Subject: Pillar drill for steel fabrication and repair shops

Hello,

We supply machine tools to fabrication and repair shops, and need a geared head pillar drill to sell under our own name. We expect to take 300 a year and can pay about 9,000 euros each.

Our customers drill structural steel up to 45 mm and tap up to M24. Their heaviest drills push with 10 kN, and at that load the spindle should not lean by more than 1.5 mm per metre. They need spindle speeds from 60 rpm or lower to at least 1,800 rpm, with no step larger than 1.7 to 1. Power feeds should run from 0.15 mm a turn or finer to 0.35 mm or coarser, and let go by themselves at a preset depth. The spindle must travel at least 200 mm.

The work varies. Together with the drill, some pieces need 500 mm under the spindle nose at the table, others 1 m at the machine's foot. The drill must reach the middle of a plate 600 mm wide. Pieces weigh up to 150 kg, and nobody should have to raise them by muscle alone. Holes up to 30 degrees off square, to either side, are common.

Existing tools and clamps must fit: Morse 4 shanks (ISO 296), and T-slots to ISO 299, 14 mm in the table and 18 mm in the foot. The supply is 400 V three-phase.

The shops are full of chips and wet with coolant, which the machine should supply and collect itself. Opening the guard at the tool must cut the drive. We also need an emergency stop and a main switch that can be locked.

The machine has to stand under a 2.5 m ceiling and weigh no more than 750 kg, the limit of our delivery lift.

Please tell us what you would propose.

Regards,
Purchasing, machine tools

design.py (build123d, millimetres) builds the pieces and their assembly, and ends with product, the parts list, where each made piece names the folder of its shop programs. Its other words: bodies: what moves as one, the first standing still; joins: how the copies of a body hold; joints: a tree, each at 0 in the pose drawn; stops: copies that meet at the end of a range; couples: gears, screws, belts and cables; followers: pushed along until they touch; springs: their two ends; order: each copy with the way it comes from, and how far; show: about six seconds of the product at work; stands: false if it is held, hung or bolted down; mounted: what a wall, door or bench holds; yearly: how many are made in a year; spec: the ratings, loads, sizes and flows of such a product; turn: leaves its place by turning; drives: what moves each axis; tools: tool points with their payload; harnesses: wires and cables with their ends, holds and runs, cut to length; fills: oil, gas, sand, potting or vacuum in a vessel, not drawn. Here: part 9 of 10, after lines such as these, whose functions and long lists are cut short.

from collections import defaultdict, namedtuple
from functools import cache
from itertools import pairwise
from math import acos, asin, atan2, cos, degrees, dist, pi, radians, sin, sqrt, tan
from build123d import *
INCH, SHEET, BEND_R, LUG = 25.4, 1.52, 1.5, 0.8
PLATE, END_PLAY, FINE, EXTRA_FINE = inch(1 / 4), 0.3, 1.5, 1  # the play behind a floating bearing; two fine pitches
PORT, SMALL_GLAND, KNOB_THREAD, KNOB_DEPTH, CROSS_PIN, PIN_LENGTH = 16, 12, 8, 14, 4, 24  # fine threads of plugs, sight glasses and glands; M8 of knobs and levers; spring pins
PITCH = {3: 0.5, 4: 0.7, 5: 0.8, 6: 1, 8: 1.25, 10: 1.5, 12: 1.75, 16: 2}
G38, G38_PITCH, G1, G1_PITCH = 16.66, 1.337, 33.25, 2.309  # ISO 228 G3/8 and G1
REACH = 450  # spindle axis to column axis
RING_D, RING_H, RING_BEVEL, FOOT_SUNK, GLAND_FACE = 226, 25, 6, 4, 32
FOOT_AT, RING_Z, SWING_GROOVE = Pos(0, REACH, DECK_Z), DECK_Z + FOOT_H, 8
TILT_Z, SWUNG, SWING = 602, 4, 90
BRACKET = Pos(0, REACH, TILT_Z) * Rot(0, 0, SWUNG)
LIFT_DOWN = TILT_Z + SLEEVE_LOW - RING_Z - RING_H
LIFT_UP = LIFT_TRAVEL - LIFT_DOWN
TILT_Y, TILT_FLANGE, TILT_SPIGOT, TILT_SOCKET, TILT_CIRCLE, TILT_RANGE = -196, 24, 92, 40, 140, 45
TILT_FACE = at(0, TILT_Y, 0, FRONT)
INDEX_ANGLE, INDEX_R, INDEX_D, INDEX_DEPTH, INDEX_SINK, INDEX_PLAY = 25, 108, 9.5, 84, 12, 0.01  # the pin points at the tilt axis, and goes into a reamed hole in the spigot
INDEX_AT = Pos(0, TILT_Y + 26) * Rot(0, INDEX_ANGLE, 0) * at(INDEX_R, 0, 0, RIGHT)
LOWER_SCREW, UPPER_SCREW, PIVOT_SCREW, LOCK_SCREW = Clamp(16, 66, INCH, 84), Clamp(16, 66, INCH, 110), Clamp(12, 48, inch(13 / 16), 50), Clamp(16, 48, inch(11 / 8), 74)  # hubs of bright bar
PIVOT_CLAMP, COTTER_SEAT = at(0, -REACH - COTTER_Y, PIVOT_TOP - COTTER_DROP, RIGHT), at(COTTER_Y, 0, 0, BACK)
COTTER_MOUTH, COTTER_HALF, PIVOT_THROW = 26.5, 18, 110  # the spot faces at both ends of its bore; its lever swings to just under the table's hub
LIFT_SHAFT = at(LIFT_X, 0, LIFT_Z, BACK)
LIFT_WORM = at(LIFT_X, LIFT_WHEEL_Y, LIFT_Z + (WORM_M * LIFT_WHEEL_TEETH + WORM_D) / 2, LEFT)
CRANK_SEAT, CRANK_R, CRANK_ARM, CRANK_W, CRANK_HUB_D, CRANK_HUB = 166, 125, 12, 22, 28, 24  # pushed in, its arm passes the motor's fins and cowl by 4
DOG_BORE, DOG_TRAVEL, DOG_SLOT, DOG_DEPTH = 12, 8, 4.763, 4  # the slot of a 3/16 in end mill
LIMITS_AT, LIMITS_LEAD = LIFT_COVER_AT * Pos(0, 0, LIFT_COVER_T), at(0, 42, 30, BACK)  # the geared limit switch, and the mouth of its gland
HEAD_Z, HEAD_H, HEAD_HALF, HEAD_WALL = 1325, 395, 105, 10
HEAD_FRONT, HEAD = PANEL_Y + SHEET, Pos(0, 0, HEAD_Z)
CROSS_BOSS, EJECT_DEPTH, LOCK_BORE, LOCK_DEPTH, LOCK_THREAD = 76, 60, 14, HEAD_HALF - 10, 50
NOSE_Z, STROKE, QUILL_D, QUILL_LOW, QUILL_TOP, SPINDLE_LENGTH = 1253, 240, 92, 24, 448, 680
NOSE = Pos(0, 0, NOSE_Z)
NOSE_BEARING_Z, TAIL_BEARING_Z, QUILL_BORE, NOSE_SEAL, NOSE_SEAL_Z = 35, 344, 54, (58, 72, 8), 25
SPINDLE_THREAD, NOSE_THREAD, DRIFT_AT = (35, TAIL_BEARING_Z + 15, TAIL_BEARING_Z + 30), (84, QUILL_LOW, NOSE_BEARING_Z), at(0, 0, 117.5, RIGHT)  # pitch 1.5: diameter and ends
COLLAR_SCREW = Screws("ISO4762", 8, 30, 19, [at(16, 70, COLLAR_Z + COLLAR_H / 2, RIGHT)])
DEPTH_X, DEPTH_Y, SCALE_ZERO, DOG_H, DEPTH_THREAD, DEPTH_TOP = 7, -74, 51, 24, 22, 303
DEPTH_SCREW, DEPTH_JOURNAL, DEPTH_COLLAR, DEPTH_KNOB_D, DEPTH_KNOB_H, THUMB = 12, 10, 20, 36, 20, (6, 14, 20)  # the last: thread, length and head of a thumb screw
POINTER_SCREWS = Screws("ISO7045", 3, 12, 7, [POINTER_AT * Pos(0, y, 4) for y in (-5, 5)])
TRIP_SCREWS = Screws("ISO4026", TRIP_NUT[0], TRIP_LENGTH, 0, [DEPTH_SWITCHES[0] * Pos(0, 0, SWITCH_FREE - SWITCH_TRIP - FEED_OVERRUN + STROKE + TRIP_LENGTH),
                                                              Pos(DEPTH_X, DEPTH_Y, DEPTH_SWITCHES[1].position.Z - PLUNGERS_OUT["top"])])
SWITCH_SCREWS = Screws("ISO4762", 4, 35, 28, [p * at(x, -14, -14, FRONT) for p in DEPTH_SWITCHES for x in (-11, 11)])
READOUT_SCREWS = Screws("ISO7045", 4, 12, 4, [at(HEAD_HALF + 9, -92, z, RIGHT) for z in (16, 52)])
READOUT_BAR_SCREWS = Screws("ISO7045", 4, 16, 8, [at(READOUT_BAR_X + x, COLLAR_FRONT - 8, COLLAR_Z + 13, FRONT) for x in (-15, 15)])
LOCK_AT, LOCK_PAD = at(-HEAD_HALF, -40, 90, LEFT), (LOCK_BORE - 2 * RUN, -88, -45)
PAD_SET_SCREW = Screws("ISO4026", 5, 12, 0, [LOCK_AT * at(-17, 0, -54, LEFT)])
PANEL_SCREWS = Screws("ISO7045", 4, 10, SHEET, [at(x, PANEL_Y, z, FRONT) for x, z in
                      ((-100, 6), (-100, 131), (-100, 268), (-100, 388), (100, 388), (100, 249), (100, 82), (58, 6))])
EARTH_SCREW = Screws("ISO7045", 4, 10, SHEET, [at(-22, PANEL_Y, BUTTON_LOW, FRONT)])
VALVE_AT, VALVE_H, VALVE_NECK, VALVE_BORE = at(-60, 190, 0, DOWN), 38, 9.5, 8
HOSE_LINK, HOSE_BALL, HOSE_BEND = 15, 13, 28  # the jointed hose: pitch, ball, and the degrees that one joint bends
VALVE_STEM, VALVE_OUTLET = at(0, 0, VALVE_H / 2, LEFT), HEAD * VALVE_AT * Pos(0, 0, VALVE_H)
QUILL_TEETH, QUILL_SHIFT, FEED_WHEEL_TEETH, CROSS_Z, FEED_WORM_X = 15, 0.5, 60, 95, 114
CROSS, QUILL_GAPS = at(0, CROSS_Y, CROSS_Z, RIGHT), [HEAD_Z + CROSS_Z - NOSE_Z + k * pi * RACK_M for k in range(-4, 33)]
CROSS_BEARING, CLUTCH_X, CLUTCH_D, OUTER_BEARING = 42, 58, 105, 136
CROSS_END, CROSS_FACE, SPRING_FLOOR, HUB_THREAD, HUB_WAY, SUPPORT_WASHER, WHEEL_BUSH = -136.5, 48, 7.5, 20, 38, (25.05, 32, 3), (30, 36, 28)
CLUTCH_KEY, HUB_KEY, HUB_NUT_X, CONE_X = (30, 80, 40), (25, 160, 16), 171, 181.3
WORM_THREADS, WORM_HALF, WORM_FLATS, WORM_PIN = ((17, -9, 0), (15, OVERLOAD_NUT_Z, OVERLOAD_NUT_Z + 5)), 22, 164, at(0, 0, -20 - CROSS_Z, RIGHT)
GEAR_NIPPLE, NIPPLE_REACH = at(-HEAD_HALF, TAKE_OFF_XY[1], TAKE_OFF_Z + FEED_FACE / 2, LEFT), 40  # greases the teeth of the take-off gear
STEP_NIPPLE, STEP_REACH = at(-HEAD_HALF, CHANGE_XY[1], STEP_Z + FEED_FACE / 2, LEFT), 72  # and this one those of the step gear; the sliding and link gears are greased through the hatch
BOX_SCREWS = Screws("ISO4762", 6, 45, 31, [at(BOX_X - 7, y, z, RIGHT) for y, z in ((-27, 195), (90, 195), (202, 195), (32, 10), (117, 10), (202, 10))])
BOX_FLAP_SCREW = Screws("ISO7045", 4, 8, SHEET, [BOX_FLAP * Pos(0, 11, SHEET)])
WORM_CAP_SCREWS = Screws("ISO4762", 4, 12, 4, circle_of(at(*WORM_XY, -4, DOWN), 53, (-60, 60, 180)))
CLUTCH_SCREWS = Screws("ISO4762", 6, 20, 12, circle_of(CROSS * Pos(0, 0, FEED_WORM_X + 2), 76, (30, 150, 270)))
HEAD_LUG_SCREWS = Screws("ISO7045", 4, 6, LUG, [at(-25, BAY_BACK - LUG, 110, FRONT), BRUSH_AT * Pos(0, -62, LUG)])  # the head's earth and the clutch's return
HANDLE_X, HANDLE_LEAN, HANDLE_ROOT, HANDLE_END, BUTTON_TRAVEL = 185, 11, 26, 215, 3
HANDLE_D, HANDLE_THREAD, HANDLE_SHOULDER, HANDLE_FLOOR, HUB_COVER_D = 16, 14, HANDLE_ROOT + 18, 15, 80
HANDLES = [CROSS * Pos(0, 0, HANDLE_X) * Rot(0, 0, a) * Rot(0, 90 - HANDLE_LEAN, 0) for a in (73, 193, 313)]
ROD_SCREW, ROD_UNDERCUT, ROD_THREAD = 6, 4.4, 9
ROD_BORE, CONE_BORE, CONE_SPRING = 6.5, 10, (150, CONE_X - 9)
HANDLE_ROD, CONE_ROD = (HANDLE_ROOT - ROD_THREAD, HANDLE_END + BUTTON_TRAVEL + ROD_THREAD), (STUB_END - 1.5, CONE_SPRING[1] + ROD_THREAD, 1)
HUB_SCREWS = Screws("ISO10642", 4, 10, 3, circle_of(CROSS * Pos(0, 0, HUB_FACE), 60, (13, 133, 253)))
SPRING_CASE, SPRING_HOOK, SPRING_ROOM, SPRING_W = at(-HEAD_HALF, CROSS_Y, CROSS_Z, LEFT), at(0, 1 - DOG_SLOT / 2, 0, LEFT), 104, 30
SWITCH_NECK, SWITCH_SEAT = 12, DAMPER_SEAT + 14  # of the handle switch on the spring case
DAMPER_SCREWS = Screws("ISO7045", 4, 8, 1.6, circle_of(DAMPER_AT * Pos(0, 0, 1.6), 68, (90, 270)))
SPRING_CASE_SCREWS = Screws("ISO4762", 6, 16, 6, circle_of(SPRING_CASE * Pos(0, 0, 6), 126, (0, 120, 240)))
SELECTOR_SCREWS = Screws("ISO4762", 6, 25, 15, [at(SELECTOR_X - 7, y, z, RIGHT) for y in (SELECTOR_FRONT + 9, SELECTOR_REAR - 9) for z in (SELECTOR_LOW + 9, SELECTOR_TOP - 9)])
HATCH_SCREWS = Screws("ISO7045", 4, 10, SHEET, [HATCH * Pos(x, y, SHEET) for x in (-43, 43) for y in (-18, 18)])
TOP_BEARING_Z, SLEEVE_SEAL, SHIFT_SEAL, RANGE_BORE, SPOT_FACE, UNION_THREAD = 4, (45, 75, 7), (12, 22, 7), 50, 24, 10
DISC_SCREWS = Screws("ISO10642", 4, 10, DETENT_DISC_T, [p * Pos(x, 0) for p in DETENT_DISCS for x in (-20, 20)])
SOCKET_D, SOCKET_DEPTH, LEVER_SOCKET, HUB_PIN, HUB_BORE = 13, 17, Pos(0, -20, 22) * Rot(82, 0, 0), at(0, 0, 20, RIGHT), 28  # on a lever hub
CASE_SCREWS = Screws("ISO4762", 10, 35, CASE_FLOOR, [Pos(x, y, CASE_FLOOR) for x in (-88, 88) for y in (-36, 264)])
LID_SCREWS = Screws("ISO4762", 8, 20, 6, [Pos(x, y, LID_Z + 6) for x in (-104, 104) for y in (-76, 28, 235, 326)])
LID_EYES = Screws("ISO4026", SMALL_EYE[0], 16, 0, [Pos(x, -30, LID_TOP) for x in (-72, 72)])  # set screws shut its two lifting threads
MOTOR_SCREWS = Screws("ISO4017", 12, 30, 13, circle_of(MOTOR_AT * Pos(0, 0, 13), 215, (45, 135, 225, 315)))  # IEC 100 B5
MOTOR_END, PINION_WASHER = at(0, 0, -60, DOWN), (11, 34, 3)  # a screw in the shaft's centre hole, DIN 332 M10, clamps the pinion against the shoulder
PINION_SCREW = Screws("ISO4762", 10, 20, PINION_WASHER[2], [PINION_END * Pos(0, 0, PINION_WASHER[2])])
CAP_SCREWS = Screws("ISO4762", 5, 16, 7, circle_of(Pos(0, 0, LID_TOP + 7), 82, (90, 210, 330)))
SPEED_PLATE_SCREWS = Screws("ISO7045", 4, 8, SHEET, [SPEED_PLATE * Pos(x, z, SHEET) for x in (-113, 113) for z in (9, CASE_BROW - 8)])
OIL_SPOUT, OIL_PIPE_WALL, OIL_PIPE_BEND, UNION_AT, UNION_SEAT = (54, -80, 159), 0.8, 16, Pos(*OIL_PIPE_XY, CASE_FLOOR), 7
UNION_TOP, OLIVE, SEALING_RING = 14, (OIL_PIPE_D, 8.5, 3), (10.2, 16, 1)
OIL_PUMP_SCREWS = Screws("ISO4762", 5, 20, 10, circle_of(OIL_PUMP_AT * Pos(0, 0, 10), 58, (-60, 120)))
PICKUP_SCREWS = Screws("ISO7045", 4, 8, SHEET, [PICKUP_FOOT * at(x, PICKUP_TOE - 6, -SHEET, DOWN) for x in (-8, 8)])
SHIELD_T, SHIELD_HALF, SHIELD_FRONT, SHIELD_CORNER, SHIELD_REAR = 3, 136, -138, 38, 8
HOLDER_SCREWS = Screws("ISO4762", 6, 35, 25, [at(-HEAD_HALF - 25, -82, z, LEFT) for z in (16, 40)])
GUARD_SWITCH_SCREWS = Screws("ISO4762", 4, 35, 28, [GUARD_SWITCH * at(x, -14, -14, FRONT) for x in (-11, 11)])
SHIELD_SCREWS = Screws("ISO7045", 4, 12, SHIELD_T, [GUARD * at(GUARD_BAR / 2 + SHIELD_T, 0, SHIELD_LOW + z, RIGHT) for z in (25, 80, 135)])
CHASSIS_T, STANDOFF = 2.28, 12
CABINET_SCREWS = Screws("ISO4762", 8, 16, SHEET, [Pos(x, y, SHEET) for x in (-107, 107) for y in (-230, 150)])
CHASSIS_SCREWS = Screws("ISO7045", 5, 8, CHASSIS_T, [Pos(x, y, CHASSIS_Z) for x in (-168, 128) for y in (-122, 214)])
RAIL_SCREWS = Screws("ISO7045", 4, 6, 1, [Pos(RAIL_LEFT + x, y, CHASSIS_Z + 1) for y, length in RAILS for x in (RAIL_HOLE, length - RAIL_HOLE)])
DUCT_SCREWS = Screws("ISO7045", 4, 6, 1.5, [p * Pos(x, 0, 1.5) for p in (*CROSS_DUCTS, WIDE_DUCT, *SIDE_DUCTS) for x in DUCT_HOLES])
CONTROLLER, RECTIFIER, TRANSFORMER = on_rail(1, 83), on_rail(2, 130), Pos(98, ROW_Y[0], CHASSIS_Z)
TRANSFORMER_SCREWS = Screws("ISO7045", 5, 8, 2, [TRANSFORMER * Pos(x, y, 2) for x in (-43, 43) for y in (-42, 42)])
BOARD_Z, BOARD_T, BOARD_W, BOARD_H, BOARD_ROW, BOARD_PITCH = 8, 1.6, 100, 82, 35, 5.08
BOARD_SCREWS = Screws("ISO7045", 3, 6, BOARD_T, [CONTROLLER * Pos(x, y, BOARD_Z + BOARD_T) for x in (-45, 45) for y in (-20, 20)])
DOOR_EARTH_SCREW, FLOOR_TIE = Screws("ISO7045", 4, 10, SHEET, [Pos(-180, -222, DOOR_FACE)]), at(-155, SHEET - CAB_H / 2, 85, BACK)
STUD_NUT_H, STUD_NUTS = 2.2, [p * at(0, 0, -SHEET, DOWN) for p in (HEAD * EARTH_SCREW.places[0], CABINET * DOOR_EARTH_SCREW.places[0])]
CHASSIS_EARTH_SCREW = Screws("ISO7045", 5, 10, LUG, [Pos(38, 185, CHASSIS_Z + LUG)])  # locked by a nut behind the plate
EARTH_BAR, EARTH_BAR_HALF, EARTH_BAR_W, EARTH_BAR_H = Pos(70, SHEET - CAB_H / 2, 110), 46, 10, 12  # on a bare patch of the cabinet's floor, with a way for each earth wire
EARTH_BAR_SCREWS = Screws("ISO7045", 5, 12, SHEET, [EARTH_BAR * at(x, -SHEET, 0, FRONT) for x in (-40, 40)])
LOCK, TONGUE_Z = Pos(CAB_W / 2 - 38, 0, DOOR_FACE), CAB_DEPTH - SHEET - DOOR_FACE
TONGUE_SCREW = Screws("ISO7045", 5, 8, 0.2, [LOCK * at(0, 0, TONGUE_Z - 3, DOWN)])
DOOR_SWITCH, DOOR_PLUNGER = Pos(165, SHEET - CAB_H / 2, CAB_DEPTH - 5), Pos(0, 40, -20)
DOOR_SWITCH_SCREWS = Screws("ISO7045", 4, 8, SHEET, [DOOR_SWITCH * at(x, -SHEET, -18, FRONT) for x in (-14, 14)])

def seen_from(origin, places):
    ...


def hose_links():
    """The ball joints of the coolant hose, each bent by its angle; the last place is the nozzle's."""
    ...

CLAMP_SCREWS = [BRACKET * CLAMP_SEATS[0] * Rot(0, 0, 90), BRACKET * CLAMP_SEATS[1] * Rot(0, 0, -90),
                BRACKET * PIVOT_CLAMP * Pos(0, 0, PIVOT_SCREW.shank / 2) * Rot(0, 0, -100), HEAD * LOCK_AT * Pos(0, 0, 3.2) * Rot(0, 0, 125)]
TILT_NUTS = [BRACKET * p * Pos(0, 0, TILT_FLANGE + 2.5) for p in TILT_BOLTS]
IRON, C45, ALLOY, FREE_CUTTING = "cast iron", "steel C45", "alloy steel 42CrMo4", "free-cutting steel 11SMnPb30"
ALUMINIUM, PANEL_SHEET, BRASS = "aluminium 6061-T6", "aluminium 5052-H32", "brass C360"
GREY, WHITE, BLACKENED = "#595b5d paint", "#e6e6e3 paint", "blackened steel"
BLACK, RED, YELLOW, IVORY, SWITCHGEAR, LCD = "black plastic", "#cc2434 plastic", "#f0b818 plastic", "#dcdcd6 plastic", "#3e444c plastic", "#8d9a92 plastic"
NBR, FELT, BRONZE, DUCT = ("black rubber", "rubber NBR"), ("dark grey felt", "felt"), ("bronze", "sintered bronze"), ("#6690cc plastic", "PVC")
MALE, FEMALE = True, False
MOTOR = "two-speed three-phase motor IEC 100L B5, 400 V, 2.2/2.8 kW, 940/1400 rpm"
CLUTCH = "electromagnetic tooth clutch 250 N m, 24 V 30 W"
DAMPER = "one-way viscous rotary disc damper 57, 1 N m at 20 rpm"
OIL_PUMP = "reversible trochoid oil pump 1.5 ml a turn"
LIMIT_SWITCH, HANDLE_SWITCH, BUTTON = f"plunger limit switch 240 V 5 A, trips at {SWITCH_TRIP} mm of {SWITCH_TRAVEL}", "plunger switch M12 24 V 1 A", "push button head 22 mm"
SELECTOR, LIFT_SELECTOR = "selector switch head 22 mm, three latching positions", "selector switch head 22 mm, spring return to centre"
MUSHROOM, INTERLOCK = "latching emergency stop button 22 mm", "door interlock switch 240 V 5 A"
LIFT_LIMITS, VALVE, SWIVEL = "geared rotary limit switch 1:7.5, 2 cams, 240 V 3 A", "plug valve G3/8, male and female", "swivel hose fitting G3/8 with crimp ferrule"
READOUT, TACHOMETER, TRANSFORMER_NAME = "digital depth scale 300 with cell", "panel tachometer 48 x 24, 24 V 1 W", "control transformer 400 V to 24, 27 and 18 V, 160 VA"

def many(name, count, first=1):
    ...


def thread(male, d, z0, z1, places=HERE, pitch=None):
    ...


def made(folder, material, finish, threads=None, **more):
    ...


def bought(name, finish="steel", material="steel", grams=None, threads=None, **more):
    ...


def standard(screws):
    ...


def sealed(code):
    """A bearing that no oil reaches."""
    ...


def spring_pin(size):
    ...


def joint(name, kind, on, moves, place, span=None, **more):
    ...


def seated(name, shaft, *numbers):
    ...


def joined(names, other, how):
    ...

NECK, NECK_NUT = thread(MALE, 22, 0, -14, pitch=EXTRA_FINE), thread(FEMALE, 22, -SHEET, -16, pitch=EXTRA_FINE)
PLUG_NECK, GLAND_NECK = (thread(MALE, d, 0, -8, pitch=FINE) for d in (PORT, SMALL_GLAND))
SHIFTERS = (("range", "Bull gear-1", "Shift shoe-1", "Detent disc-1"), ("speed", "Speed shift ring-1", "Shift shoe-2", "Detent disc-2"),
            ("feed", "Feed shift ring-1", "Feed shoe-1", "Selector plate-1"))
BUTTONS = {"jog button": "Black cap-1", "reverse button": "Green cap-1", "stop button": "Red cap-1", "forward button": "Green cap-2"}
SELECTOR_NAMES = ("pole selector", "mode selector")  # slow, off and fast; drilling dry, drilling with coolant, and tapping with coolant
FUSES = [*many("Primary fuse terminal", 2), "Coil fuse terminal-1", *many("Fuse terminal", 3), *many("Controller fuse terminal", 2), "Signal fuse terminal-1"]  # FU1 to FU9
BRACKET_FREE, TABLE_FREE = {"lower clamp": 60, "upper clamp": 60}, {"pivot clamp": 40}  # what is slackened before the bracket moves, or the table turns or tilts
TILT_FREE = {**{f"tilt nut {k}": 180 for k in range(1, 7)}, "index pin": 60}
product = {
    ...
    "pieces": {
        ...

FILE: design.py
        "Hose swivel": bought(SWIVEL, "zinc steel", "brass", threads=thread(MALE, G38, 0, -10, pitch=G38_PITCH)),
        "Swivel tail": bought(SWIVEL, "zinc steel", "brass"),
        # head, quill and depth stop
        "Head": made("head", IRON, GREY, thread(FEMALE, LOCK_SCREW.d, 0, -LOCK_THREAD, LOCK_AT)),
        "Quill wiper": bought("felt ring 92x100x4", *FELT),
        "Quill": made("quill", ALLOY, "steel", thread(FEMALE, *NOSE_THREAD, pitch=FINE)),
        "Stop pad": made("stop_pad", "rubber PU", "#b8862c rubber"),  # 95 Shore A
        "Quill guide pin": {"bought": "ISO2338 8x14"},
        "Quill seal": bought("shaft seal 48x62x8", *NBR),
        "Spindle": made("spindle", ALLOY, "steel", thread(MALE, *SPINDLE_THREAD, pitch=FINE)),
        "Nose bearing inner": bought("taper roller bearing 32010"),
        "Nose bearing outer": bought("taper roller bearing 32010"),
        "Tail bearing inner": bought("taper roller bearing 32007"),
        "Tail bearing outer": bought("taper roller bearing 32007"),
        "Spindle nut": bought("self-locking nut KMK7", threads=thread(FEMALE, 35, 0, 9, pitch=FINE)),
        "Nose cap": made("nose_cap", C45, "steel", thread(MALE, NOSE_THREAD[0], QUILL_LOW + 2, NOSE_BEARING_Z - 0.2, pitch=FINE)),
        "Nose seal": bought("shaft seal 58x72x8", *NBR),
        "Ejector rod": made("ejector_rod", C45, "steel"),
        "Ejector spring": bought("compression spring 1 x 12 x 24"),
        "Ejector plunger": made("ejector_plunger", C45, BLACKENED, thread(MALE, 8, 12, 0)),
        "Plunger spring": bought("compression spring 0.8 x 13 x 40"),
        "Ejector knob": bought("star knob 32 M8", BLACK, "bakelite", 15, thread(FEMALE, KNOB_THREAD, 0, KNOB_DEPTH)),
        "Quill collar": made("quill_collar", "ductile iron", GREY),
        "Collar screw": standard(COLLAR_SCREW),
        "Quill buffer": bought("rubber buffer ring 90x110x5", *NBR),
        "Lock pad": made("lock_pad", BRASS, "brass"),
        "Pad set screw": standard(PAD_SET_SCREW),
        "Chart plate": made("chart_plate", PANEL_SHEET, "aluminium"),
        "Depth screw": made("depth_screw", C45, "steel", thread(MALE, DEPTH_SCREW, DEPTH_THREAD, DEPTH_TOP)),
        "Depth knob": made("depth_knob", FREE_CUTTING, BLACKENED),
        "Depth knob pin": spring_pin("4x24"),

        "Depth dog": made("depth_dog", C45, BLACKENED, thread(FEMALE, DEPTH_SCREW, -DOG_H / 2, DOG_H / 2)),
        "Depth pointer": made("depth_pointer", ALUMINIUM, "#2f8fd0 paint"),
        "Pointer screw": standard(POINTER_SCREWS),
        "Trip screw": standard(TRIP_SCREWS),
        "Trip nut": {"bought": "ISO4032 M5"},
        "Thumb screw": bought("knurled thumb screw M6x14", BLACK, "steel", 12, thread(MALE, 6, 0, -14)),
        "Limit switch": bought(LIMIT_SWITCH, BLACK, "PA6", 35),
        "Switch plunger": bought(LIMIT_SWITCH, grams=3),
        "Switch screw": standard(SWITCH_SCREWS),
        "Readout": bought(READOUT, BLACK, "ABS", 110),
        "Readout screw": standard(READOUT_SCREWS),
        "Readout window": bought(READOUT, LCD, "glass", 2),
        "Readout bar": bought(READOUT, grams=260),
        "Readout bar screw": standard(READOUT_BAR_SCREWS),
        # front panel
        "Front panel": made("front_panel", PANEL_SHEET, WHITE),
        "Panel screw": standard(PANEL_SCREWS),
        "Panel earth screw": standard(EARTH_SCREW),
        "Stud nut": bought("thin nut ISO 4035 M4", "zinc steel", threads=thread(FEMALE, 4, 0, STUD_NUT_H)),
        "Earth nut": {"bought": "ISO4032 M4"},
        "Head lug screw": standard(HEAD_LUG_SCREWS),
        "Tie mount": bought("self-adhesive cable tie mount 19 x 19", IVORY, "PA6", 1),
        "Handle gland": bought("cable gland M12x1.5", BLACK, "PA6", 5, GLAND_NECK),
        "Button bezel": bought(BUTTON, "#303234 plastic", "PA6", 12, NECK),
        "Black cap": bought(BUTTON, BLACK, "PA6", 2),
        "Green cap": bought(BUTTON, "#1c7a48 plastic", "PA6", 2),
        "Red cap": bought(BUTTON, RED, "PA6", 2),
        "Lift selector bezel": bought(LIFT_SELECTOR, "#303234 plastic", "PA6", 12, NECK),
        "Lift selector": bought(LIFT_SELECTOR, BLACK, "PA6", 5),
        "Selector bezel": bought(SELECTOR, "#303234 plastic", "PA6", 12, NECK),
        "Selector": bought(SELECTOR, BLACK, "PA6", 5),
        "Stop bezel": bought(MUSHROOM, "#303234 plastic", "PA6", 14, NECK),
        "Stop button": bought(MUSHROOM, RED, "PA6", 16),
        "Stop collar": bought("emergency stop backing disc 50", YELLOW, "PVC", 2),
        "Contact block": bought("contact block 22 mm 240 V 3 A", "#3c4046 plastic", "PA6", 25, NECK_NUT),
        "Pilot lamp": bought("LED pilot lamp 16 mm 24 V 0.5 W", "#27b58a plastic", "PC", 9, thread(MALE, 16, 0, -28, pitch=EXTRA_FINE)),
        "Lamp nut": bought("lamp nut M16x1", BLACK, "PA6", 1, thread(FEMALE, 16, 0, 4, pitch=EXTRA_FINE)),
        "Tachometer": bought(TACHOMETER, "#3c4a58 plastic", "ABS", 35),
        "Tachometer window": bought(TACHOMETER, LCD, "glass", 2),
        # hand feed
        "Cross shaft": made("cross_shaft", ALLOY, "steel", thread(MALE, HUB_THREAD, HUB_NUT_X, HUB_NUT_X + 6.5, pitch=EXTRA_FINE)),
        "Cross bearing inner": sealed("6006"),
        "Cross bearing outer": sealed("6006"),
        "Cross circlip": bought("circlip DIN 471 30", BLACKENED, "spring steel", flexible=True),
        "Clutch key": bought("parallel key DIN 6885 A 8x7x40"),
        "Clutch body": bought(CLUTCH, grams=1700),
        "Clutch armature": bought(CLUTCH, grams=800, threads=thread(FEMALE, 6, -12, -23, seen_from(CROSS * Pos(0, 0, CLUTCH_X), CLUTCH_SCREWS.places))),
        "Clutch screw": standard(CLUTCH_SCREWS),
        "Clutch dowel": {"bought": "ISO2338 6x24"},
        "Clutch brush": bought("clutch brush holder M16x1.5 24 V", BLACK, "brass", 40, thread(MALE, 16, 0, -30, pitch=FINE)),
        "Feed wheel": made("feed_wheel", "bronze CuAl10", "bronze"),
        "Feed wheel bush": bought("sintered bronze bush 30x36x28", *BRONZE),
        "Hub bearing inner": sealed("6005"),
        "Hub bearing outer": sealed("6005"),
        "Support washer": bought("support washer 25x32x3"),
        "Hub key": bought("parallel key DIN 6885 A 8x7x16"),
        "Feed hub": made("feed_hub", C45, "chrome", thread(FEMALE, HANDLE_THREAD, HANDLE_ROOT - 2 * FINE, HANDLE_SHOULDER, seen_from(CROSS, HANDLES), FINE)),
        "Hub nut": bought("lock nut KM4", threads=thread(FEMALE, 20, 0, 6, pitch=EXTRA_FINE)),
        "Hub cover": made("hub_cover", C45, "chrome"),
        "Hub screw": standard(HUB_SCREWS),
        "Feed handle": made("feed_handle", C45, "chrome", thread(MALE, HANDLE_THREAD, HANDLE_ROOT, HANDLE_SHOULDER, pitch=FINE)),
        "Handle grip": made("handle_grip", "acetal (POM)", BLACK),
        "Push rod": made("push_rod", FREE_CUTTING, "steel", thread(MALE, 6, HANDLE_ROD[0], HANDLE_ROOT) + thread(MALE, 6, HANDLE_ROD[1], HANDLE_ROD[1] - ROD_THREAD)),
        "Push rod tip": made("push_rod_tip", C45, "steel", thread(FEMALE, 6, HANDLE_ROOT, HANDLE_ROD[0])),
        "Handle button": made("handle_button", "acetal (POM)", "#35c060 plastic", thread(FEMALE, 6, 0, 9)),
        "Cone rod": made("cone_rod", FREE_CUTTING, "steel", thread(MALE, 6, CONE_ROD[1], CONE_SPRING[1])),
        "Switch cone": made("switch_cone", C45, "steel", thread(FEMALE, 6, CONE_SPRING[1], CONE_ROD[1])),
        "Cone spring": bought("compression spring 0.8 x 9 x 28"),
        "Return spring": bought("flat spiral return spring 30 x 1 x 4000, 5.4 to 7 N m", BLACKENED, "spring steel"),  # the quill asks 3.9, with a 5 kg tool 4.8
        "Return damper": bought(DAMPER, "zinc steel", grams=75),
        "Damper rotor": bought(DAMPER, grams=25),
        "Damper screw": standard(DAMPER_SCREWS),
        "Spring case": made("spring_case", IRON, GREY, thread(FEMALE, SWITCH_NECK, SWITCH_SEAT, SPRING_W + 2, pitch=EXTRA_FINE)),
        "Spring case screw": standard(SPRING_CASE_SCREWS),
        "Handle switch": bought(HANDLE_SWITCH, BLACK, "PA6", 25, thread(MALE, 12, 0, -7, pitch=EXTRA_FINE)),
        "Handle switch plunger": bought(HANDLE_SWITCH, grams=3),
        # power feed
        "Feed box": made("feed_box", IRON, GREY),
        "Feed box screw": standard(BOX_SCREWS),
        "Feed box dowel": {"bought": "ISO2338 6x45"},
        "Plug": bought("low hexagon screw plug with collar M16x1.5", "zinc steel", threads=PLUG_NECK),
        "Breather": bought("filler and breather plug M16x1.5", "zinc steel", threads=PLUG_NECK),
        "Grease flap": made("grease_flap", PANEL_SHEET, "aluminium"),
        "Flap screw": standard(BOX_FLAP_SCREW),
        "Filler plug": bought("socket screw plug with collar M16x1.5", "zinc steel", threads=PLUG_NECK),
        "Socket plug": bought("socket plug DIN 906 M10x1", BLACKENED, threads=thread(MALE, UNION_THREAD, 0, -8, pitch=EXTRA_FINE)),
        **{name: bought(f"grease nipple M10x1 with {reach} extension", "zinc steel", threads=thread(MALE, UNION_THREAD, 0, -HEAD_WALL, pitch=EXTRA_FINE))
           for name, reach in (("Grease nipple", NIPPLE_REACH), ("Long grease nipple", STEP_REACH))},
        "Feed worm": made("feed_worm", C45, "steel", [t for size in WORM_THREADS for t in thread(MALE, *size, Pos(0, 0, -CROSS_Z), 1)]),
        "Thrust bearing inner": bought("double-row angular contact ball bearing 3203-2RS"),
        "Floating bearing inner": sealed("6202"),
        "Thrust bearing outer": bought("double-row angular contact ball bearing 3203-2RS"),
        "Floating bearing outer": sealed("6202"),
        "Worm nut": bought("lock nut KM3", threads=thread(FEMALE, 17, 0, 5, pitch=EXTRA_FINE)),
        "Worm cap": made("worm_cap", C45, BLACKENED),
        "Worm cap screw": standard(WORM_CAP_SCREWS),
        "Fine feed wheel": made("fine_feed_wheel", ALUMINIUM, "black paint"),
        "Overload nut": bought("lock nut KM2", threads=thread(FEMALE, 15, 0, 5, pitch=EXTRA_FINE)),
        "Overload spring": bought("disc spring stack, 9 of DIN 2093 B 25x12.2x0.9", BLACKENED, grams=25),
        "Overload washer": bought("hardened bearing washer LS 1226"),
        "Overload ring": made("overload_ring", C45, "steel"),
        "Overload ball": {"bought": "BALL 5"},
        "Overload gear": made("overload_gear", C45, "steel"),
        "Overload bush": bought("wrapped bronze bush 10x12x12", "bronze", "bronze"),
        "Worm circlip": bought("circlip DIN 471 10", BLACKENED, "spring steel", flexible=True),
        "Feed idler": made("feed_idler", C45, "steel"),
        "Idler bush": bought("sintered bronze bush 12x16x12", *BRONZE),
        "Idler stud": bought("low-head shoulder screw 12 x 12 M10", BLACKENED, threads=thread(MALE, 10, 0, -13)),
        "Take off shaft": made("take_off_shaft", C45, "steel"),
        "Take off gear": made("take_off_gear", C45, "steel"),
        "Change shaft": made("change_shaft", C45, "steel"),
        "Step gear": made("step_gear", C45, "steel"),
        "Medium feed gear": made("medium_feed_gear", C45, "steel"),
        "Coarse feed gear": made("coarse_feed_gear", C45, "steel"),
        "Feed gear pin": spring_pin("4x28"),
        "Feed spline shaft": made("feed_spline_shaft", C45, "steel"),
        "Coarse sliding gear": made("coarse_sliding_gear", ALLOY, "steel"),
        "Fine sliding gear": made("fine_sliding_gear", ALLOY, "steel"),
        "Medium sliding gear": made("medium_sliding_gear", ALLOY, "steel"),
        "Feed shift ring": made("feed_shift_ring", ALLOY, "steel"),
        "Feed cluster key": bought("parallel key DIN 6885 A 4x4x18"),
        "Feed cluster circlip": bought("circlip DIN 471 29", BLACKENED, "spring steel", flexible=True),
        "Feed bearing inner": sealed("6002"),
        "Feed bearing outer": sealed("6002"),
        "Selector plate": made("selector_plate", IRON, GREY),
        "Selector plate screw": standard(SELECTOR_SCREWS),
        "Selector plate dowel": {"bought": "ISO2338 6x30"},
        "Feed chart": made("feed_chart", PANEL_SHEET, "aluminium"),
        "Chart rivet": bought("round head grooved pin ISO 8746 2x5", "copper"),
        "Hatch": made("hatch", "steel DC01", GREY),
        "Hatch screw": standard(HATCH_SCREWS),
        "Feed shift shaft": made("feed_shift_shaft", C45, "steel"),
        "Feed shift arm": made("feed_shift_arm", C45, BLACKENED),
        "Feed shoe": made("feed_shoe", BRASS, "brass"),
        # gearbox
        "Gear case": made("gear_case", IRON, GREY),
        "Sealing ring": bought("copper sealing ring DIN 7603 A 10x16x1", "copper", "copper"),
        "Gear case screw": standard(CASE_SCREWS),
        "Gear case dowel": {"bought": "ISO2338 8x24"},
        "Gear lid": made("gear_lid", IRON, GREY),
        "Lid screw": standard(LID_SCREWS),
        "Lid dowel": {"bought": "ISO2338 6x24"},
        "Lid plug": standard(LID_EYES),
        "Spindle cap": made("spindle_cap", C45, BLACKENED),
        "Spindle cap screw": standard(CAP_SCREWS),
        "Speed plate": made("speed_plate", PANEL_SHEET, WHITE),
        "Speed plate screw": standard(SPEED_PLATE_SCREWS),
        "Badge": made("badge", ALUMINIUM, "aluminium"),
        "Drive sleeve": made("drive_sleeve", ALLOY, "steel"),
        "Sleeve bearing inner": sealed("6009"),
        "Sleeve bearing outer": sealed("6009"),
        "Sleeve seal": bought("shaft seal 45x75x7", *NBR),
        "Top bearing inner": sealed("6008"),
        "Top bearing outer": sealed("6008"),
        "Sleeve circlip": bought("circlip DIN 471 40", BLACKENED, "spring steel", flexible=True),
        "Bull gear": made("bull_gear", ALLOY, "steel"),
        "Lay shaft": made("lay_shaft", ALLOY, "steel"),
        "Lay key": bought("parallel key DIN 6885 A 8x7x100"),
        "First gear": made("first_gear", ALLOY, "steel"),
        "Third gear": made("third_gear", ALLOY, "steel"),
        "Second gear": made("second_gear", ALLOY, "steel"),
        "Lay bearing inner": {"bought": "BEARING 6205"},
        "Lay bearing outer": {"bought": "BEARING 6205"},
        "Speed spline shaft": made("speed_spline_shaft", ALLOY, "steel"),
        "Input key": bought("parallel key DIN 6885 A 6x6x25"),
        "Input gear": made("input_gear", ALLOY, "steel"),
        "Input washer": bought("support washer 20x26x2"),
        "Spline bearing inner": {"bought": "BEARING 6004"},
        "Spline bearing outer": {"bought": "BEARING 6004"},
        "First sliding gear": made("first_sliding_gear", ALLOY, "steel"),
        "Third sliding gear": made("third_sliding_gear", ALLOY, "steel"),
        "Second sliding gear": made("second_sliding_gear", ALLOY, "steel"),
        "Speed shift ring": made("speed_shift_ring", ALLOY, "steel"),
        "Speed cluster key": bought("parallel key DIN 6885 A 5x5x25"),
        "Speed cluster circlip": bought("circlip DIN 471 35", BLACKENED, "spring steel", flexible=True),
        "Motor": bought(MOTOR, "#1d2126 paint", "aluminium", 35400),
        "Motor shaft": bought(MOTOR, threads=thread(FEMALE, PINION_SCREW.d, 0, -22, MOTOR_END)),
        "Motor key": bought("parallel key DIN 6885 A 8x7x40"),
        "Motor pinion": made("motor_pinion", ALLOY, "steel"),
        "Pinion washer": bought("extra large washer ISO 7094 M10"),
        "Pinion screw": standard(PINION_SCREW),
        "Motor screw": standard(MOTOR_SCREWS),
        "Lever hub": made("lever_hub", FREE_CUTTING, "chrome", thread(FEMALE, 8, 0, -14, LEVER_SOCKET)),
        "Detent ball": {"bought": "BALL 8"},
        **dict.fromkeys(("Detent spring", "Feed detent spring"), bought("compression spring 1.25 x 7.55 x 35.5, ends ground")),
        "Detent disc": made("detent_disc", ALLOY, "steel"),
        "Disc screw": standard(DISC_SCREWS),
        "Hub pin": spring_pin("4x24"),
        "Arm pin": spring_pin("4x24"),
        "Range shift shaft": made("range_shift_shaft", C45, "steel"),
        "Speed shift shaft": made("speed_shift_shaft", C45, "steel"),
        "Range shift arm": made("range_shift_arm", C45, BLACKENED),
        "Speed shift arm": made("speed_shift_arm", C45, BLACKENED),
        "Shift shoe": made("shift_shoe", BRASS, "brass"),
        "Shift seal": bought("shaft seal 12x22x7", *NBR),
        "Shift shim": bought("shim washer DIN 988 12x18x1"),
        "Oil pump": bought(OIL_PUMP, "cast iron", grams=480),
        "Oil pump shaft": bought(OIL_PUMP),
        "Oil strainer": bought("screw-in suction strainer M10x1", "brass", "brass", threads=thread(MALE, UNION_THREAD, 0, -8, pitch=EXTRA_FINE)),
        "Pump O-ring": bought("O-ring 20x2", *NBR),
        "Intake O-ring": bought("O-ring 11x2", *NBR),
        "Outlet O-ring": bought("O-ring 11x2", *NBR),
        "Oil pump screw": standard(OIL_PUMP_SCREWS),
        "Pipe union": bought("compression union M10x1 for 1/4 in tube", "brass", "brass", 10, thread(MALE, 10, 0, -8, pitch=EXTRA_FINE) + thread(MALE, 10, UNION_TOP, 5, pitch=EXTRA_FINE)),
        "Pipe olive": bought("compression olive for 1/4 in tube", "brass", "brass"),
        "Union nut": bought("union nut M10x1", "brass", "brass", threads=thread(FEMALE, 10, UNION_SEAT, UNION_TOP + OLIVE[2], pitch=EXTRA_FINE)),
        "Oil pipe": made("oil_pipe", "copper", "copper"),
        "Speed pickup": bought("Hall gear-tooth sensor M8 24 V, from module 1, gap to 1.5", threads=thread(MALE, 8, 0, 26, pitch=EXTRA_FINE)),
        "Pickup nut": bought("sensor nut M8x1", threads=thread(FEMALE, 8, 0, 4, pitch=EXTRA_FINE)),
        "Pickup bracket": made("pickup_bracket", "galvanised steel DX51D", "zinc steel"),
        "Pickup screw": standard(PICKUP_SCREWS),
        # chuck guard
        "Guard holder": made("guard_holder", ALUMINIUM, "#26262a paint"),
        "Holder screw": standard(HOLDER_SCREWS),
        "Guard switch screw": standard(GUARD_SWITCH_SCREWS),
        "Guard gland": bought("conduit gland M12x1.5", BLACK, "PA6", 5, GLAND_NECK),
        "Guard swivel": made("guard_swivel", FREE_CUTTING, BLACKENED),
        "Swivel pin": spring_pin("5x12"),
        "Friction ring": bought("O-ring 24x2", *NBR),
        "Guard bar": made("guard_bar", ALUMINIUM, "aluminium"),
        "Guard bar cap": bought("large flat-head shear-off screw M6x10", BLACK, "steel", 8, thread(MALE, 6, 0, -10)),
        "Outer shield": made("outer_shield", "PC", "clear"),
        "Shield screw": standard(SHIELD_SCREWS),
        "Inner shield": made("inner_shield", "PC", "clear"),
        "Shield knob": bought("knurled thumb screw M5x10", BLACK, "steel", 9, thread(MALE, 5, 0, -10)),
        "Shield nut": bought("knurled flanged press-in insert M5", "brass", "brass", threads=thread(FEMALE, 5, -3, SHIELD_T - 0.3)),
        # cabinet
        "Cabinet": made("cabinet", "steel DC01", GREY, inside="#c9ccc8 paint"),
        "Cabinet roof": made("cabinet_roof", "steel DC01", GREY),
        "Cabinet floor": made("cabinet_floor", "steel DC01", GREY),
        "Cabinet screw": standard(CABINET_SCREWS),
        "Cabinet door": made("cabinet_door", "steel DC01", GREY, inside="#c9ccc8 paint"),
        "Door seal": bought("self-adhesive foam seal 8 x 25, 1560 long", "black rubber", "foam", 30),
        "Hinge seal": bought("self-adhesive foam seal 8 x 25, 302 long", "black rubber", "foam", 6),
        "Hinge bracket": bought("weld-on lift-off hinge, eye half", material="mild steel S235"),
        "Hinge leaf": bought("weld-on lift-off hinge, pin half", material="mild steel S235"),
        "Drawing pouch": bought("self-adhesive vinyl zip pouch 220 x 330", "#e6e8f2 plastic", "PVC", 40),
        "Lock barrel": bought("quarter-turn cam lock 22", "chrome", "zinc", 45, thread(MALE, 22, 0, -20, pitch=FINE)),
        "Lock knob": bought("quarter-turn cam lock 22", "chrome", "zinc", 35, thread(FEMALE, 5, TONGUE_Z - 2.8, TONGUE_Z + 6)),
        "Lock nut": bought("lock nut M22x1.5", "zinc steel", threads=thread(FEMALE, 22, 0, 4, pitch=FINE)),
        "Lock tongue": bought("cam lock tongue 31", "zinc steel"),
        "Tongue screw": standard(TONGUE_SCREW),
        "Door earth screw": standard(DOOR_EARTH_SCREW),
        "Mounting plate": made("mounting_plate", "galvanised steel DX51D", "zinc steel"),
        "Standoff": bought("weld-on threaded bush M5x12", material="mild steel S235", threads=thread(FEMALE, 5, 0, STANDOFF)),
        "Plate screw": standard(CHASSIS_SCREWS),
        "Plate earth screw": standard(CHASSIS_EARTH_SCREW),
        "Plate earth nut": {"bought": "ISO4032 M5"},
        "Short rail": bought("DIN rail 35 x 7.5 x 225", "zinc steel"),
        "Long rail": bought("DIN rail 35 x 7.5 x 340", "zinc steel"),
        "Rail screw": standard(RAIL_SCREWS),
        "Cross duct": bought("slotted wiring duct 20 x 50 x 344", *DUCT),
        "Wide duct": bought("slotted wiring duct 32 x 50 x 344", *DUCT),
        "Side duct": bought("slotted wiring duct 20 x 50 x 486", *DUCT),
        "Cross duct lid": bought("clip-on duct lid 20 x 344", *DUCT),
        "Wide duct lid": bought("clip-on duct lid 32 x 344", *DUCT),
        "Side duct lid": bought("clip-on duct lid 20 x 242", *DUCT),
        "Duct screw": standard(DUCT_SCREWS),
        "Motor breaker": bought("motor circuit breaker 400 V 6 to 10 A", SWITCHGEAR, "PA6", 260),
        "Pump breaker": bought("motor circuit breaker 400 V 0.4 to 0.63 A", "#b9bcc0 plastic", "PA6", 260),
        "Lift breaker": bought("three-pole circuit breaker 400 V D2", IVORY, "PA6", 300),
        "Contactor": bought("contactor 400 V 12 A, 3 poles and 1 NC, coil 24 V", SWITCHGEAR, "PA6", 300),
        "Auxiliary block": bought("clip-on auxiliary contact block 2 NC", "#565c64 plastic", "PA6", 35),
        "Terminal": bought("rail terminal 2.5 mm2", "#b4b8bc plastic", "PA6", 8),
        "Primary fuse terminal": bought("rail fuse terminal with ceramic fuse 6.3 x 32, 500 V 1 A slow, 10 kA", BLACK, "PA6", 22),
        "Coil fuse terminal": bought("rail fuse terminal with fuse 5 x 20, 250 V 2.5 A slow", BLACK, "PA6", 18),
        "Fuse terminal": bought("rail fuse terminal with fuse 5 x 20, 250 V 2 A slow", BLACK, "PA6", 18),
        "Controller fuse terminal": bought("rail fuse terminal with fuse 5 x 20, 250 V 1 A slow", BLACK, "PA6", 18),
        "Signal fuse terminal": bought("rail fuse terminal with fuse 5 x 20, 250 V 0.25 A", BLACK, "PA6", 18),
        "End clamp": bought("snap-on rail end clamp", BLACK, "PA6", 5),
        "Earth bar": bought("earth bar, 9 ways of 6 mm2", "brass", "brass", threads=thread(FEMALE, EARTH_BAR_SCREWS.d, -SHEET, -SHEET - EARTH_BAR_H, seen_from(EARTH_BAR, EARTH_BAR_SCREWS.places))),
        "Earth bar screw": standard(EARTH_BAR_SCREWS),
        "Rectifier": bought("rail bridge rectifier 24 V 6 A", BLACK, "PA6", 50),
        "Transformer": bought(TRANSFORMER_NAME, "black paint", grams=3100),
        "Transformer terminals": bought(TRANSFORMER_NAME, "#ee8434 plastic", "PA6", 30),
        "Transformer screw": standard(TRANSFORMER_SCREWS),
        "Controller base": bought("rail enclosure base 106 x 88", SWITCHGEAR, "ABS V0", 45, thread(FEMALE, 3, -BOARD_T, -8, seen_from(CONTROLLER, BOARD_SCREWS.places))),
        "Controller board": made("controller_board", "FR4", "green plastic"),
        "Board screw": standard(BOARD_SCREWS),
        "Controller cover": bought("clip-on rail enclosure cover 109 x 91", IVORY, "ABS V0", 50),
        "Isolator": bought("lockable main switch head 22 mm", YELLOW, "PA6", 45, NECK),
        "Isolator handle": bought("lockable main switch head 22 mm", RED, "PA6", 10),
        "Isolator block": bought("three-pole main switch 400 V 20 A", "#2c5f96 plastic", "PA6", 110, NECK_NUT),
        "Pole switch": bought("pole-changing cam switch 400 V 10 A with early-break auxiliary contact", SWITCHGEAR, "PA6", 70, NECK_NUT),
        "Door switch": bought(INTERLOCK, "zinc steel", "PA6", 70, thread(FEMALE, 4, -SHEET, -10, seen_from(DOOR_SWITCH, DOOR_SWITCH_SCREWS.places))),
        "Door switch plunger": bought(INTERLOCK, BLACK, "PA6", 3),
        "Door switch screw": standard(DOOR_SWITCH_SCREWS),
        "Conduit gland": bought("conduit gland M20x1.5", BLACK, "PA6", 12, thread(MALE, 20, 0, -8, pitch=FINE)),
        "Cabinet gland": bought("cable gland M20x1.5", BLACK, "PA6", 12, thread(MALE, 20, 0, -8, pitch=FINE)),
        "Gland nut": bought("gland nut M20x1.5", BLACK, "PA6", 2, thread(FEMALE, 20, 0, 5, pitch=FINE)),
    },
    "bodies": {
        "frame": ["Base-1"],
        "table": ["Table-1", "Table plug-1", "Table strainer-1", "Drain bush-1", "Hose swivel-1"],
        "valve plug": ["Valve plug-1"],
        "nozzle": ["Jointed hose-1", "Coolant nozzle-1"],
        "rack": ["Rack ring-1", "Swing stop pin-1", "Lift rack-1", "Rack screw-1", "Rack stop-1"],
        "bracket": ["Table bracket-1", "Lift cover-1", *many("Lift bush", 2), *many("Lift cover screw", 4), "Worm bearing outer-1",
                    "Worm bearing outer-2", "Lift motor-1", *many("Lift motor screw", 4), "Oil nipple-1",
                    "Lift limits-1", *many("Limits screw", 2), "Short wiper-1", "Long wiper-1", "Crank spring-1"],
        "limits shaft": ["Limits shaft-1"],
        "lift pinion": ["Lift pinion-1", "Lift wheel-1", "Lift wheel key-1"],
        "lift worm": ["Lift worm-1", "Lift worm key-1", "Worm bearing inner-1", "Worm bearing inner-2", "Lift motor output-1", "Lift circlip-1", "Dog pin-1", "End washer-1", "End screw-1"],
        "feed worm": ["Floating bearing inner-1", "Dog pin-2", "End washer-2", "End screw-2", "Feed worm-1", "Thrust bearing inner-1", "Worm nut-1",
                      "Overload nut-1", "Overload spring-1", "Overload washer-1", "Overload ring-1", *many("Overload ball", 12), "Worm circlip-1"],
        "crank": ["Lift crank-1", "Crank handle-1"],
        "lower clamp": ["Lower clamp screw-1", "Clamp lever-1", "Lever knob-1"],
        "upper clamp": ["Upper clamp screw-1", "Clamp lever-2", "Lever knob-2"],
        "pivot clamp": ["Pivot clamp screw-1", "Short lever-1", "Lever knob-3"],
        "quill lock": ["Quill lock screw-1", "Clamp lever-3", "Lever knob-4"],
        "feed lever": ["Short lever-2", "Lever knob-7", "Feed shift shaft-1", "Feed shift arm-1", "Lever hub-3", "Feed detent spring-1", "Hub pin-3", "Arm pin-3"],
        "range lever": ["Speed lever-1", "Lever knob-5", "Lever hub-1", "Detent spring-1", "Hub pin-1", "Arm pin-1", "Range shift shaft-1", "Range shift arm-1"],
        "speed lever": ["Speed lever-2", "Lever knob-6", "Lever hub-2", "Detent spring-2", "Hub pin-2", "Arm pin-2", "Speed shift shaft-1", "Speed shift arm-1"],
        **{f"{name} shoe": [shoe] for name, _, shoe, _ in SHIFTERS},
        "support": ["Table support-1", "Tilt stop pin-1", *many("Tilt bolt", 6), *many("Tilt washer", 6),
                    "Swivel tail-1"],  # only the drain hose keeps the tail still while the table turns
        **{f"tilt nut {k}": [f"Tilt nut-{k}"] for k in range(1, 7)},
        "cotter": ["Tapped cotter-1"],
        "plain cotter": ["Plain cotter-1", "Clamp bearing-1"],
        "index pin": ["Index pin-1", "Index O-ring-1", "Index knob-1"],
        "quill": ["Quill-1", "Stop pad-1", "Quill seal-1", "Nose bearing outer-1", "Tail bearing outer-1", "Nose cap-1", "Nose seal-1", "Oil nipple-2", "Quill collar-1", "Collar screw-1",
                  "Quill buffer-1", "Thumb screw-1", "Readout bar-1", *many("Readout bar screw", 2)],
        "spindle": ["Spindle-1", "Nose bearing inner-1", "Tail bearing inner-1", "Spindle nut-1", "Ejector rod-1", "Ejector spring-1"],
        "ejector": ["Ejector plunger-1", "Ejector knob-1", "Plunger spring-1"],
        "depth screw": ["Depth screw-1", "Depth knob-1", "Depth knob pin-1", "Trip screw-2", "Trip nut-2"],
        "depth dog": ["Depth dog-1", "Depth pointer-1", *many("Pointer screw", 2), "Trip screw-1", "Trip nut-1"],
        "guard swivel": ["Thumb screw-2", "Guard swivel-1", "Swivel pin-1", "Friction ring-1"],
        "depth plunger": ["Switch plunger-1"],
        "top plunger": ["Switch plunger-2"],
        "guard plunger": ["Switch plunger-3"],
        "door": ["Stud nut-2", "Earth nut-2", "Cabinet door-1", "Door seal-1", "Hinge seal-1", "Drawing pouch-1", *many("Hinge leaf", 2), "Lock barrel-1", "Lock nut-1", "Door earth screw-1"],
        "cross shaft": ["Cross shaft-1", *many("Cross bearing inner", 2), *many("Cross circlip", 2), "Clutch key-1", "Clutch body-1", "Hub bearing inner-1", "Support washer-1",
                        "Support washer-2", "Hub key-1", "Feed hub-1", "Hub nut-1", "Hub cover-1", *many("Hub screw", 3), *many("Feed handle", 3), *many("Handle grip", 3),
                        "Cone spring-1", "Damper rotor-1"],
        "feed wheel": ["Clutch armature-1", *many("Clutch screw", 3), *many("Clutch dowel", 3), "Feed wheel-1", "Feed wheel bush-1"],
        "lay shaft": ["Support washer-3", "Lay shaft-1", "Lay key-1", "First gear-1", "Third gear-1", "Second gear-1", *many("Lay bearing inner", 2)],
        **{f"button {k}": [f"Push rod-{k}", f"Push rod tip-{k}", f"Handle button-{k}"] for k in (1, 2, 3)},
        "cone rod": ["Cone rod-1", "Switch cone-1"],
        "handle plunger": ["Handle switch plunger-1"],
        "fine feed wheel": ["Fine feed wheel-1"],
        "overload gear": ["Overload gear-1", "Overload bush-1"],
        "feed idler": ["Feed idler-1", "Idler bush-1"],
        "take off shaft": ["Take off shaft-1", "Take off gear-1", "Feed gear pin-1", "Feed bearing inner-1", "Feed bearing inner-4"],
        "change shaft": ["Change shaft-1", "Step gear-1", "Medium feed gear-1", "Coarse feed gear-1", "Feed gear pin-2",
                         "Feed gear pin-3", "Feed gear pin-4", "Feed bearing inner-2", "Feed bearing inner-5"],
        "feed spline shaft": ["Feed spline shaft-1", "Feed bearing inner-3", "Feed bearing inner-6"],
        "feed cluster": ["Coarse sliding gear-1", "Fine sliding gear-1", "Medium sliding gear-1", "Feed shift ring-1", "Feed cluster key-1", "Feed cluster circlip-1"],
        "sleeve": ["Drive sleeve-1", "Sleeve bearing inner-1", "Top bearing inner-1", "Sleeve circlip-1"],
        "range cluster": ["Bull gear-1"],
        "spline shaft": ["Speed spline shaft-1", "Input key-1", "Input gear-1", "Input washer-1", *many("Spline bearing inner", 2)],
        "speed cluster": ["First sliding gear-1", "Third sliding gear-1", "Second sliding gear-1", "Speed shift ring-1", "Speed cluster key-1", "Speed cluster circlip-1"],
        "rotor": ["Motor shaft-1", "Motor key-1", "Motor pinion-1", "Pinion washer-1", "Pinion screw-1"],
        "detent 1": ["Detent ball-1"],
        "detent 2": ["Detent ball-2"],
        "detent 3": ["Detent ball-3"],
        "oil pump": ["Oil pump shaft-1"],
        "guard": ["Guard bar-1", "Guard bar cap-1", "Outer shield-1", *many("Shield screw", 3)],
        "inner shield": ["Inner shield-1", *many("Shield knob", 2), *many("Shield nut", 2)],
        "door lock": ["Lock knob-1", "Lock tongue-1", "Tongue screw-1"],
        "door plunger": ["Door switch plunger-1"],
        "main switch": ["Isolator handle-1"],
        "emergency stop": ["Stop button-1"],
        **{name: [cap] for name, cap in BUTTONS.items()},
        "lift selector": ["Lift selector-1"],
        **{name: [f"Selector-{k}"] for k, name in enumerate(SELECTOR_NAMES, 1)},
    },
    "joins": [
        ["Column-1", "Column foot-1", "press"], ["Lift wheel-1", "Lift pinion-1", "press"],
        *joined(["Oil nipple-1", "Lift bush-1"], "Table bracket-1", "press"), ["Lift bush-2", "Lift cover-1", "press"],
        ["Dog pin-1", "Lift worm-1", "press"], ["Dog pin-2", "Feed worm-1", "press"], ["Depth knob pin-1", "Depth knob-1", "press"], ["Swivel pin-1", "Guard swivel-1", "press"],
        *seated("Worm bearing", "Lift worm-1", 1, 2), *seated("Floating bearing", "Feed worm-1", 1), *seated("Thrust bearing", "Feed worm-1", 1),
        *seated("Nose bearing", "Spindle-1", 1), *seated("Tail bearing", "Spindle-1", 1), *joined(["Nose bearing outer-1", "Tail bearing outer-1", "Quill seal-1"], "Quill-1", "press"),
        *seated("Cross bearing", "Cross shaft-1", 1, 2), *seated("Hub bearing", "Cross shaft-1", 1),
        *[join for k, shaft in enumerate(("Take off shaft-1", "Change shaft-1", "Feed spline shaft-1"), 1) for join in seated("Feed bearing", shaft, k, k + 3)],
        *seated("Sleeve bearing", "Drive sleeve-1", 1), *seated("Top bearing", "Drive sleeve-1", 1),
        *seated("Lay bearing", "Lay shaft-1", 1, 2), *seated("Spline bearing", "Speed spline shaft-1", 1, 2),
        ["Nose seal-1", "Nose cap-1", "press"], *joined(["Sleeve seal-1", *many("Shift seal", 2)], "Gear case-1", "press"), ["Pipe olive-1", "Oil pipe-1", "crimp"],
        ["Quill collar-1", "Quill-1", "clamp"], *joined(["Quill buffer-1", "Oil nipple-2"], "Quill-1", "press"), ["Oil nipple-3", "Spindle cap-1", "press"],
        ["Stop pad-1", "Quill-1", "glue"], ["Quill wiper-1", "Head-1", "glue"], *joined(["Short wiper-1", "Long wiper-1"], "Table bracket-1", "glue"),

        ["Ejector rod-1", "Ejector spring-1", "rests"], ["Ejector spring-1", "Spindle-1", "rests"],
        ["Port cap-1", "Base-1", "press"], ["Hose grommet-1", "Column foot-1", "press"], ["Table strainer-1", "Table-1", "rests"],
        ["Swing stop pin-1", "Rack ring-1", "press"], *joined(many("Top stop pin", 2), "Column-1", "press"), ["Tilt stop pin-1", "Table support-1", "press"],
        *joined(["Feed wheel bush-1", *many("Clutch dowel", 3)], "Feed wheel-1", "press"), ["Idler bush-1", "Feed idler-1", "press"], ["Overload bush-1", "Overload gear-1", "press"],
        *[[f"Handle grip-{k}", f"Feed handle-{k}", "press"] for k in (1, 2, 3)],
        *joined([*many("Feed box dowel", 2), *many("Selector plate dowel", 2), *many("Gear case dowel", 2), "Quill guide pin-1", "Oil nipple-4"], "Head-1", "press"),
        *joined(many("Lid dowel", 2), "Gear case-1", "press"), *joined(many("Chart rivet", 4), "Selector plate-1", "press"),
        *[[f"Feed gear pin-{k}", f"{gear} gear-1", "press"] for k, gear in enumerate(("Take off", "Coarse feed", "Medium feed", "Step"), 1)],
        *joined(["Fine sliding gear-1", "Medium sliding gear-1", "Feed shift ring-1"], "Coarse sliding gear-1", "press"),
        *joined(["Third sliding gear-1", "Second sliding gear-1", "Speed shift ring-1"], "First sliding gear-1", "press"),
        *[join for k, (name, _, _, _) in enumerate(SHIFTERS, 1)
          for join in ([f"Hub pin-{k}", f"Lever hub-{k}", "press"], [f"Arm pin-{k}", f"{name.title()} shift arm-1", "press"])],
        *joined(many("Shield nut", 2), "Inner shield-1", "press"), ["Badge-1", "Gear case-1", "glue"], ["Chart plate-1", "Head-1", "glue"], ["Tachometer-1", "Front panel-1", "snap"],
        ["Tachometer window-1", "Tachometer-1", "glue"], ["Readout window-1", "Readout-1", "glue"],  # they come fitted in their units
        *joined(["Cabinet roof-1", "Cabinet floor-1", *many("Hinge bracket", 2), *many("Standoff", 4)], "Cabinet-1", "weld"),
        *joined(many("Hinge leaf", 2), "Cabinet door-1", "weld"),  # TIG, before the powder coat
        *joined(["Door seal-1", "Hinge seal-1", "Drawing pouch-1"], "Cabinet door-1", "glue"),
        *joined(many("Tie mount", 3), "Front panel-1", "glue"), ["Tie mount-4", "Head-1", "glue"], ["Tie mount-5", "Cabinet floor-1", "glue"],
        *joined(["Motor breaker-1", "Pump breaker-1", "Lift breaker-1", "Contactor-6"], "Short rail-1", "snap"),
        *joined(["Contactor-1", "Contactor-2", "Contactor-4", "Contactor-5", "Controller base-1"], "Long rail-1", "snap"),
        *joined(["End clamp-1", *many("Terminal", 28), *FUSES, "Contactor-3", "Rectifier-1"], "Long rail-2", "snap"),
        *[[f"Auxiliary block-{k}", f"Contactor-{k}", "clamp"] for k in (1, 2)], ["Controller cover-1", "Controller base-1", "clamp"],
        *[[duct.replace("-", " lid-"), duct, "clamp"] for duct in (*many("Cross duct", 3), "Wide duct-1")],
        *[[f"Side duct lid-{k}", f"Side duct-{(k + 1) // 2}", "clamp"] for k in range(1, 5)],
    ],
    "joints": [
        joint("quill", "slide", "frame", "quill", HEAD * Pos(0, 0, CROSS_Z), (-STROKE, 0)),  # with the ejector pulled it rises 6 more, onto the buffer ring
        joint("spindle", "hinge", "quill", "spindle", NOSE * Pos(0, 0, NOSE_BEARING_Z + 10)),
        joint("table swing", "hinge", "frame", "rack", Pos(0, REACH, RING_Z + RING_H / 2), (-SWING - SWUNG, SWING - SWUNG), after=BRACKET_FREE, holds_by=["Table bracket-1", "Column-1"]),
        # the lift runs only while its selector is held: under the head the table lifts the guard, at 329 if that is set highest, and its switch stops the motor; the rest is used with the table swung aside and the nozzle out of the way
        joint("table lift", "slide", "rack", "bracket", BRACKET, (-LIFT_DOWN, LIFT_UP), after={**BRACKET_FREE, "nozzle.lean": HOSE_BEND}),
        joint("table tilt", "hinge", "bracket", "support", BRACKET * TILT_FACE, (-TILT_RANGE, TILT_RANGE), after=TILT_FREE, holds_by=["Tilt bolt-1", "Table bracket-1"]),
        joint("table turn", "hinge", "support", "table", BRACKET * Pos(0, -REACH), after=TABLE_FREE, holds_by=["Plain cotter-1", "Table-1"]),
        *[joint(f"tilt nut {k}", "screw", "support", f"tilt nut {k}", p, (0, 180), pitch=PITCH[12]) for k, p in enumerate(TILT_NUTS, 1)],
        joint("coolant valve", "hinge", "frame", "valve plug", HEAD * VALVE_AT * VALVE_STEM, (0, 90)),
        joint("nozzle", "ball", "frame", "nozzle", VALVE_OUTLET * hose_links()[0], {"tilt": [-HOSE_BEND, HOSE_BEND], "lean": [-HOSE_BEND, HOSE_BEND], "turn": [-180, 180]},
              holds_by=["Jointed hose-1", "Hose root-1"]),
        joint("index pin", "slide", "bracket", "index pin", BRACKET * INDEX_AT, (0, INDEX_DEPTH), comes_out=True, holds_by=["Index O-ring-1", "Table bracket-1"]),
        joint("lift pinion", "hinge", "bracket", "lift pinion", BRACKET * LIFT_SHAFT),
        joint("limits shaft", "hinge", "bracket", "limits shaft", BRACKET * LIMITS_AT),
        joint("lift worm", "hinge", "bracket", "lift worm", BRACKET * LIFT_WORM),
        joint("crank", "turn-slide", "bracket", "crank", BRACKET * LIFT_WORM * Pos(0, 0, CRANK_SEAT + 12), {"slide": [-DOG_TRAVEL, 0]}, holds_by="hand"),
        joint("lower clamp", "screw", "bracket", "lower clamp", CLAMP_SCREWS[0], (0, 60), pitch=PITCH[16]),
        joint("upper clamp", "screw", "bracket", "upper clamp", CLAMP_SCREWS[1], (0, 60), pitch=PITCH[16]),
        joint("cotter", "slide", "support", "cotter", BRACKET * PIVOT_CLAMP, (-PIVOT_THROW * PITCH[12] / 360, 0), after={"pivot clamp": PIVOT_THROW}),  # floats by the slack of its screw
        joint("plain cotter", "slide", "support", "plain cotter", BRACKET * PIVOT_CLAMP, (0, PIVOT_THROW * PITCH[12] / 360), after={"pivot clamp": PIVOT_THROW}),
        joint("pivot clamp", "screw", "cotter", "pivot clamp", CLAMP_SCREWS[2], (0, PIVOT_THROW), pitch=PITCH[12]),
        joint("quill lock", "screw", "frame", "quill lock", CLAMP_SCREWS[3], (-36, 0), pitch=PITCH[16]),
        joint("handles", "hinge", "frame", "cross shaft", HEAD * CROSS),
        *[joint(f"button {k}", "slide", "cross shaft", f"button {k}", HEAD * p * Pos(0, 0, 100), (-BUTTON_TRAVEL, 0), holds_by="hand") for k, p in enumerate(HANDLES, 1)],
        joint("cone rod", "slide", "cross shaft", "cone rod", HEAD * CROSS, (-3.8, 0)),
        joint("handle plunger", "slide", "frame", "handle plunger", HEAD * SPRING_CASE * Pos(0, 0, SWITCH_SEAT - 4), (0, 4)),
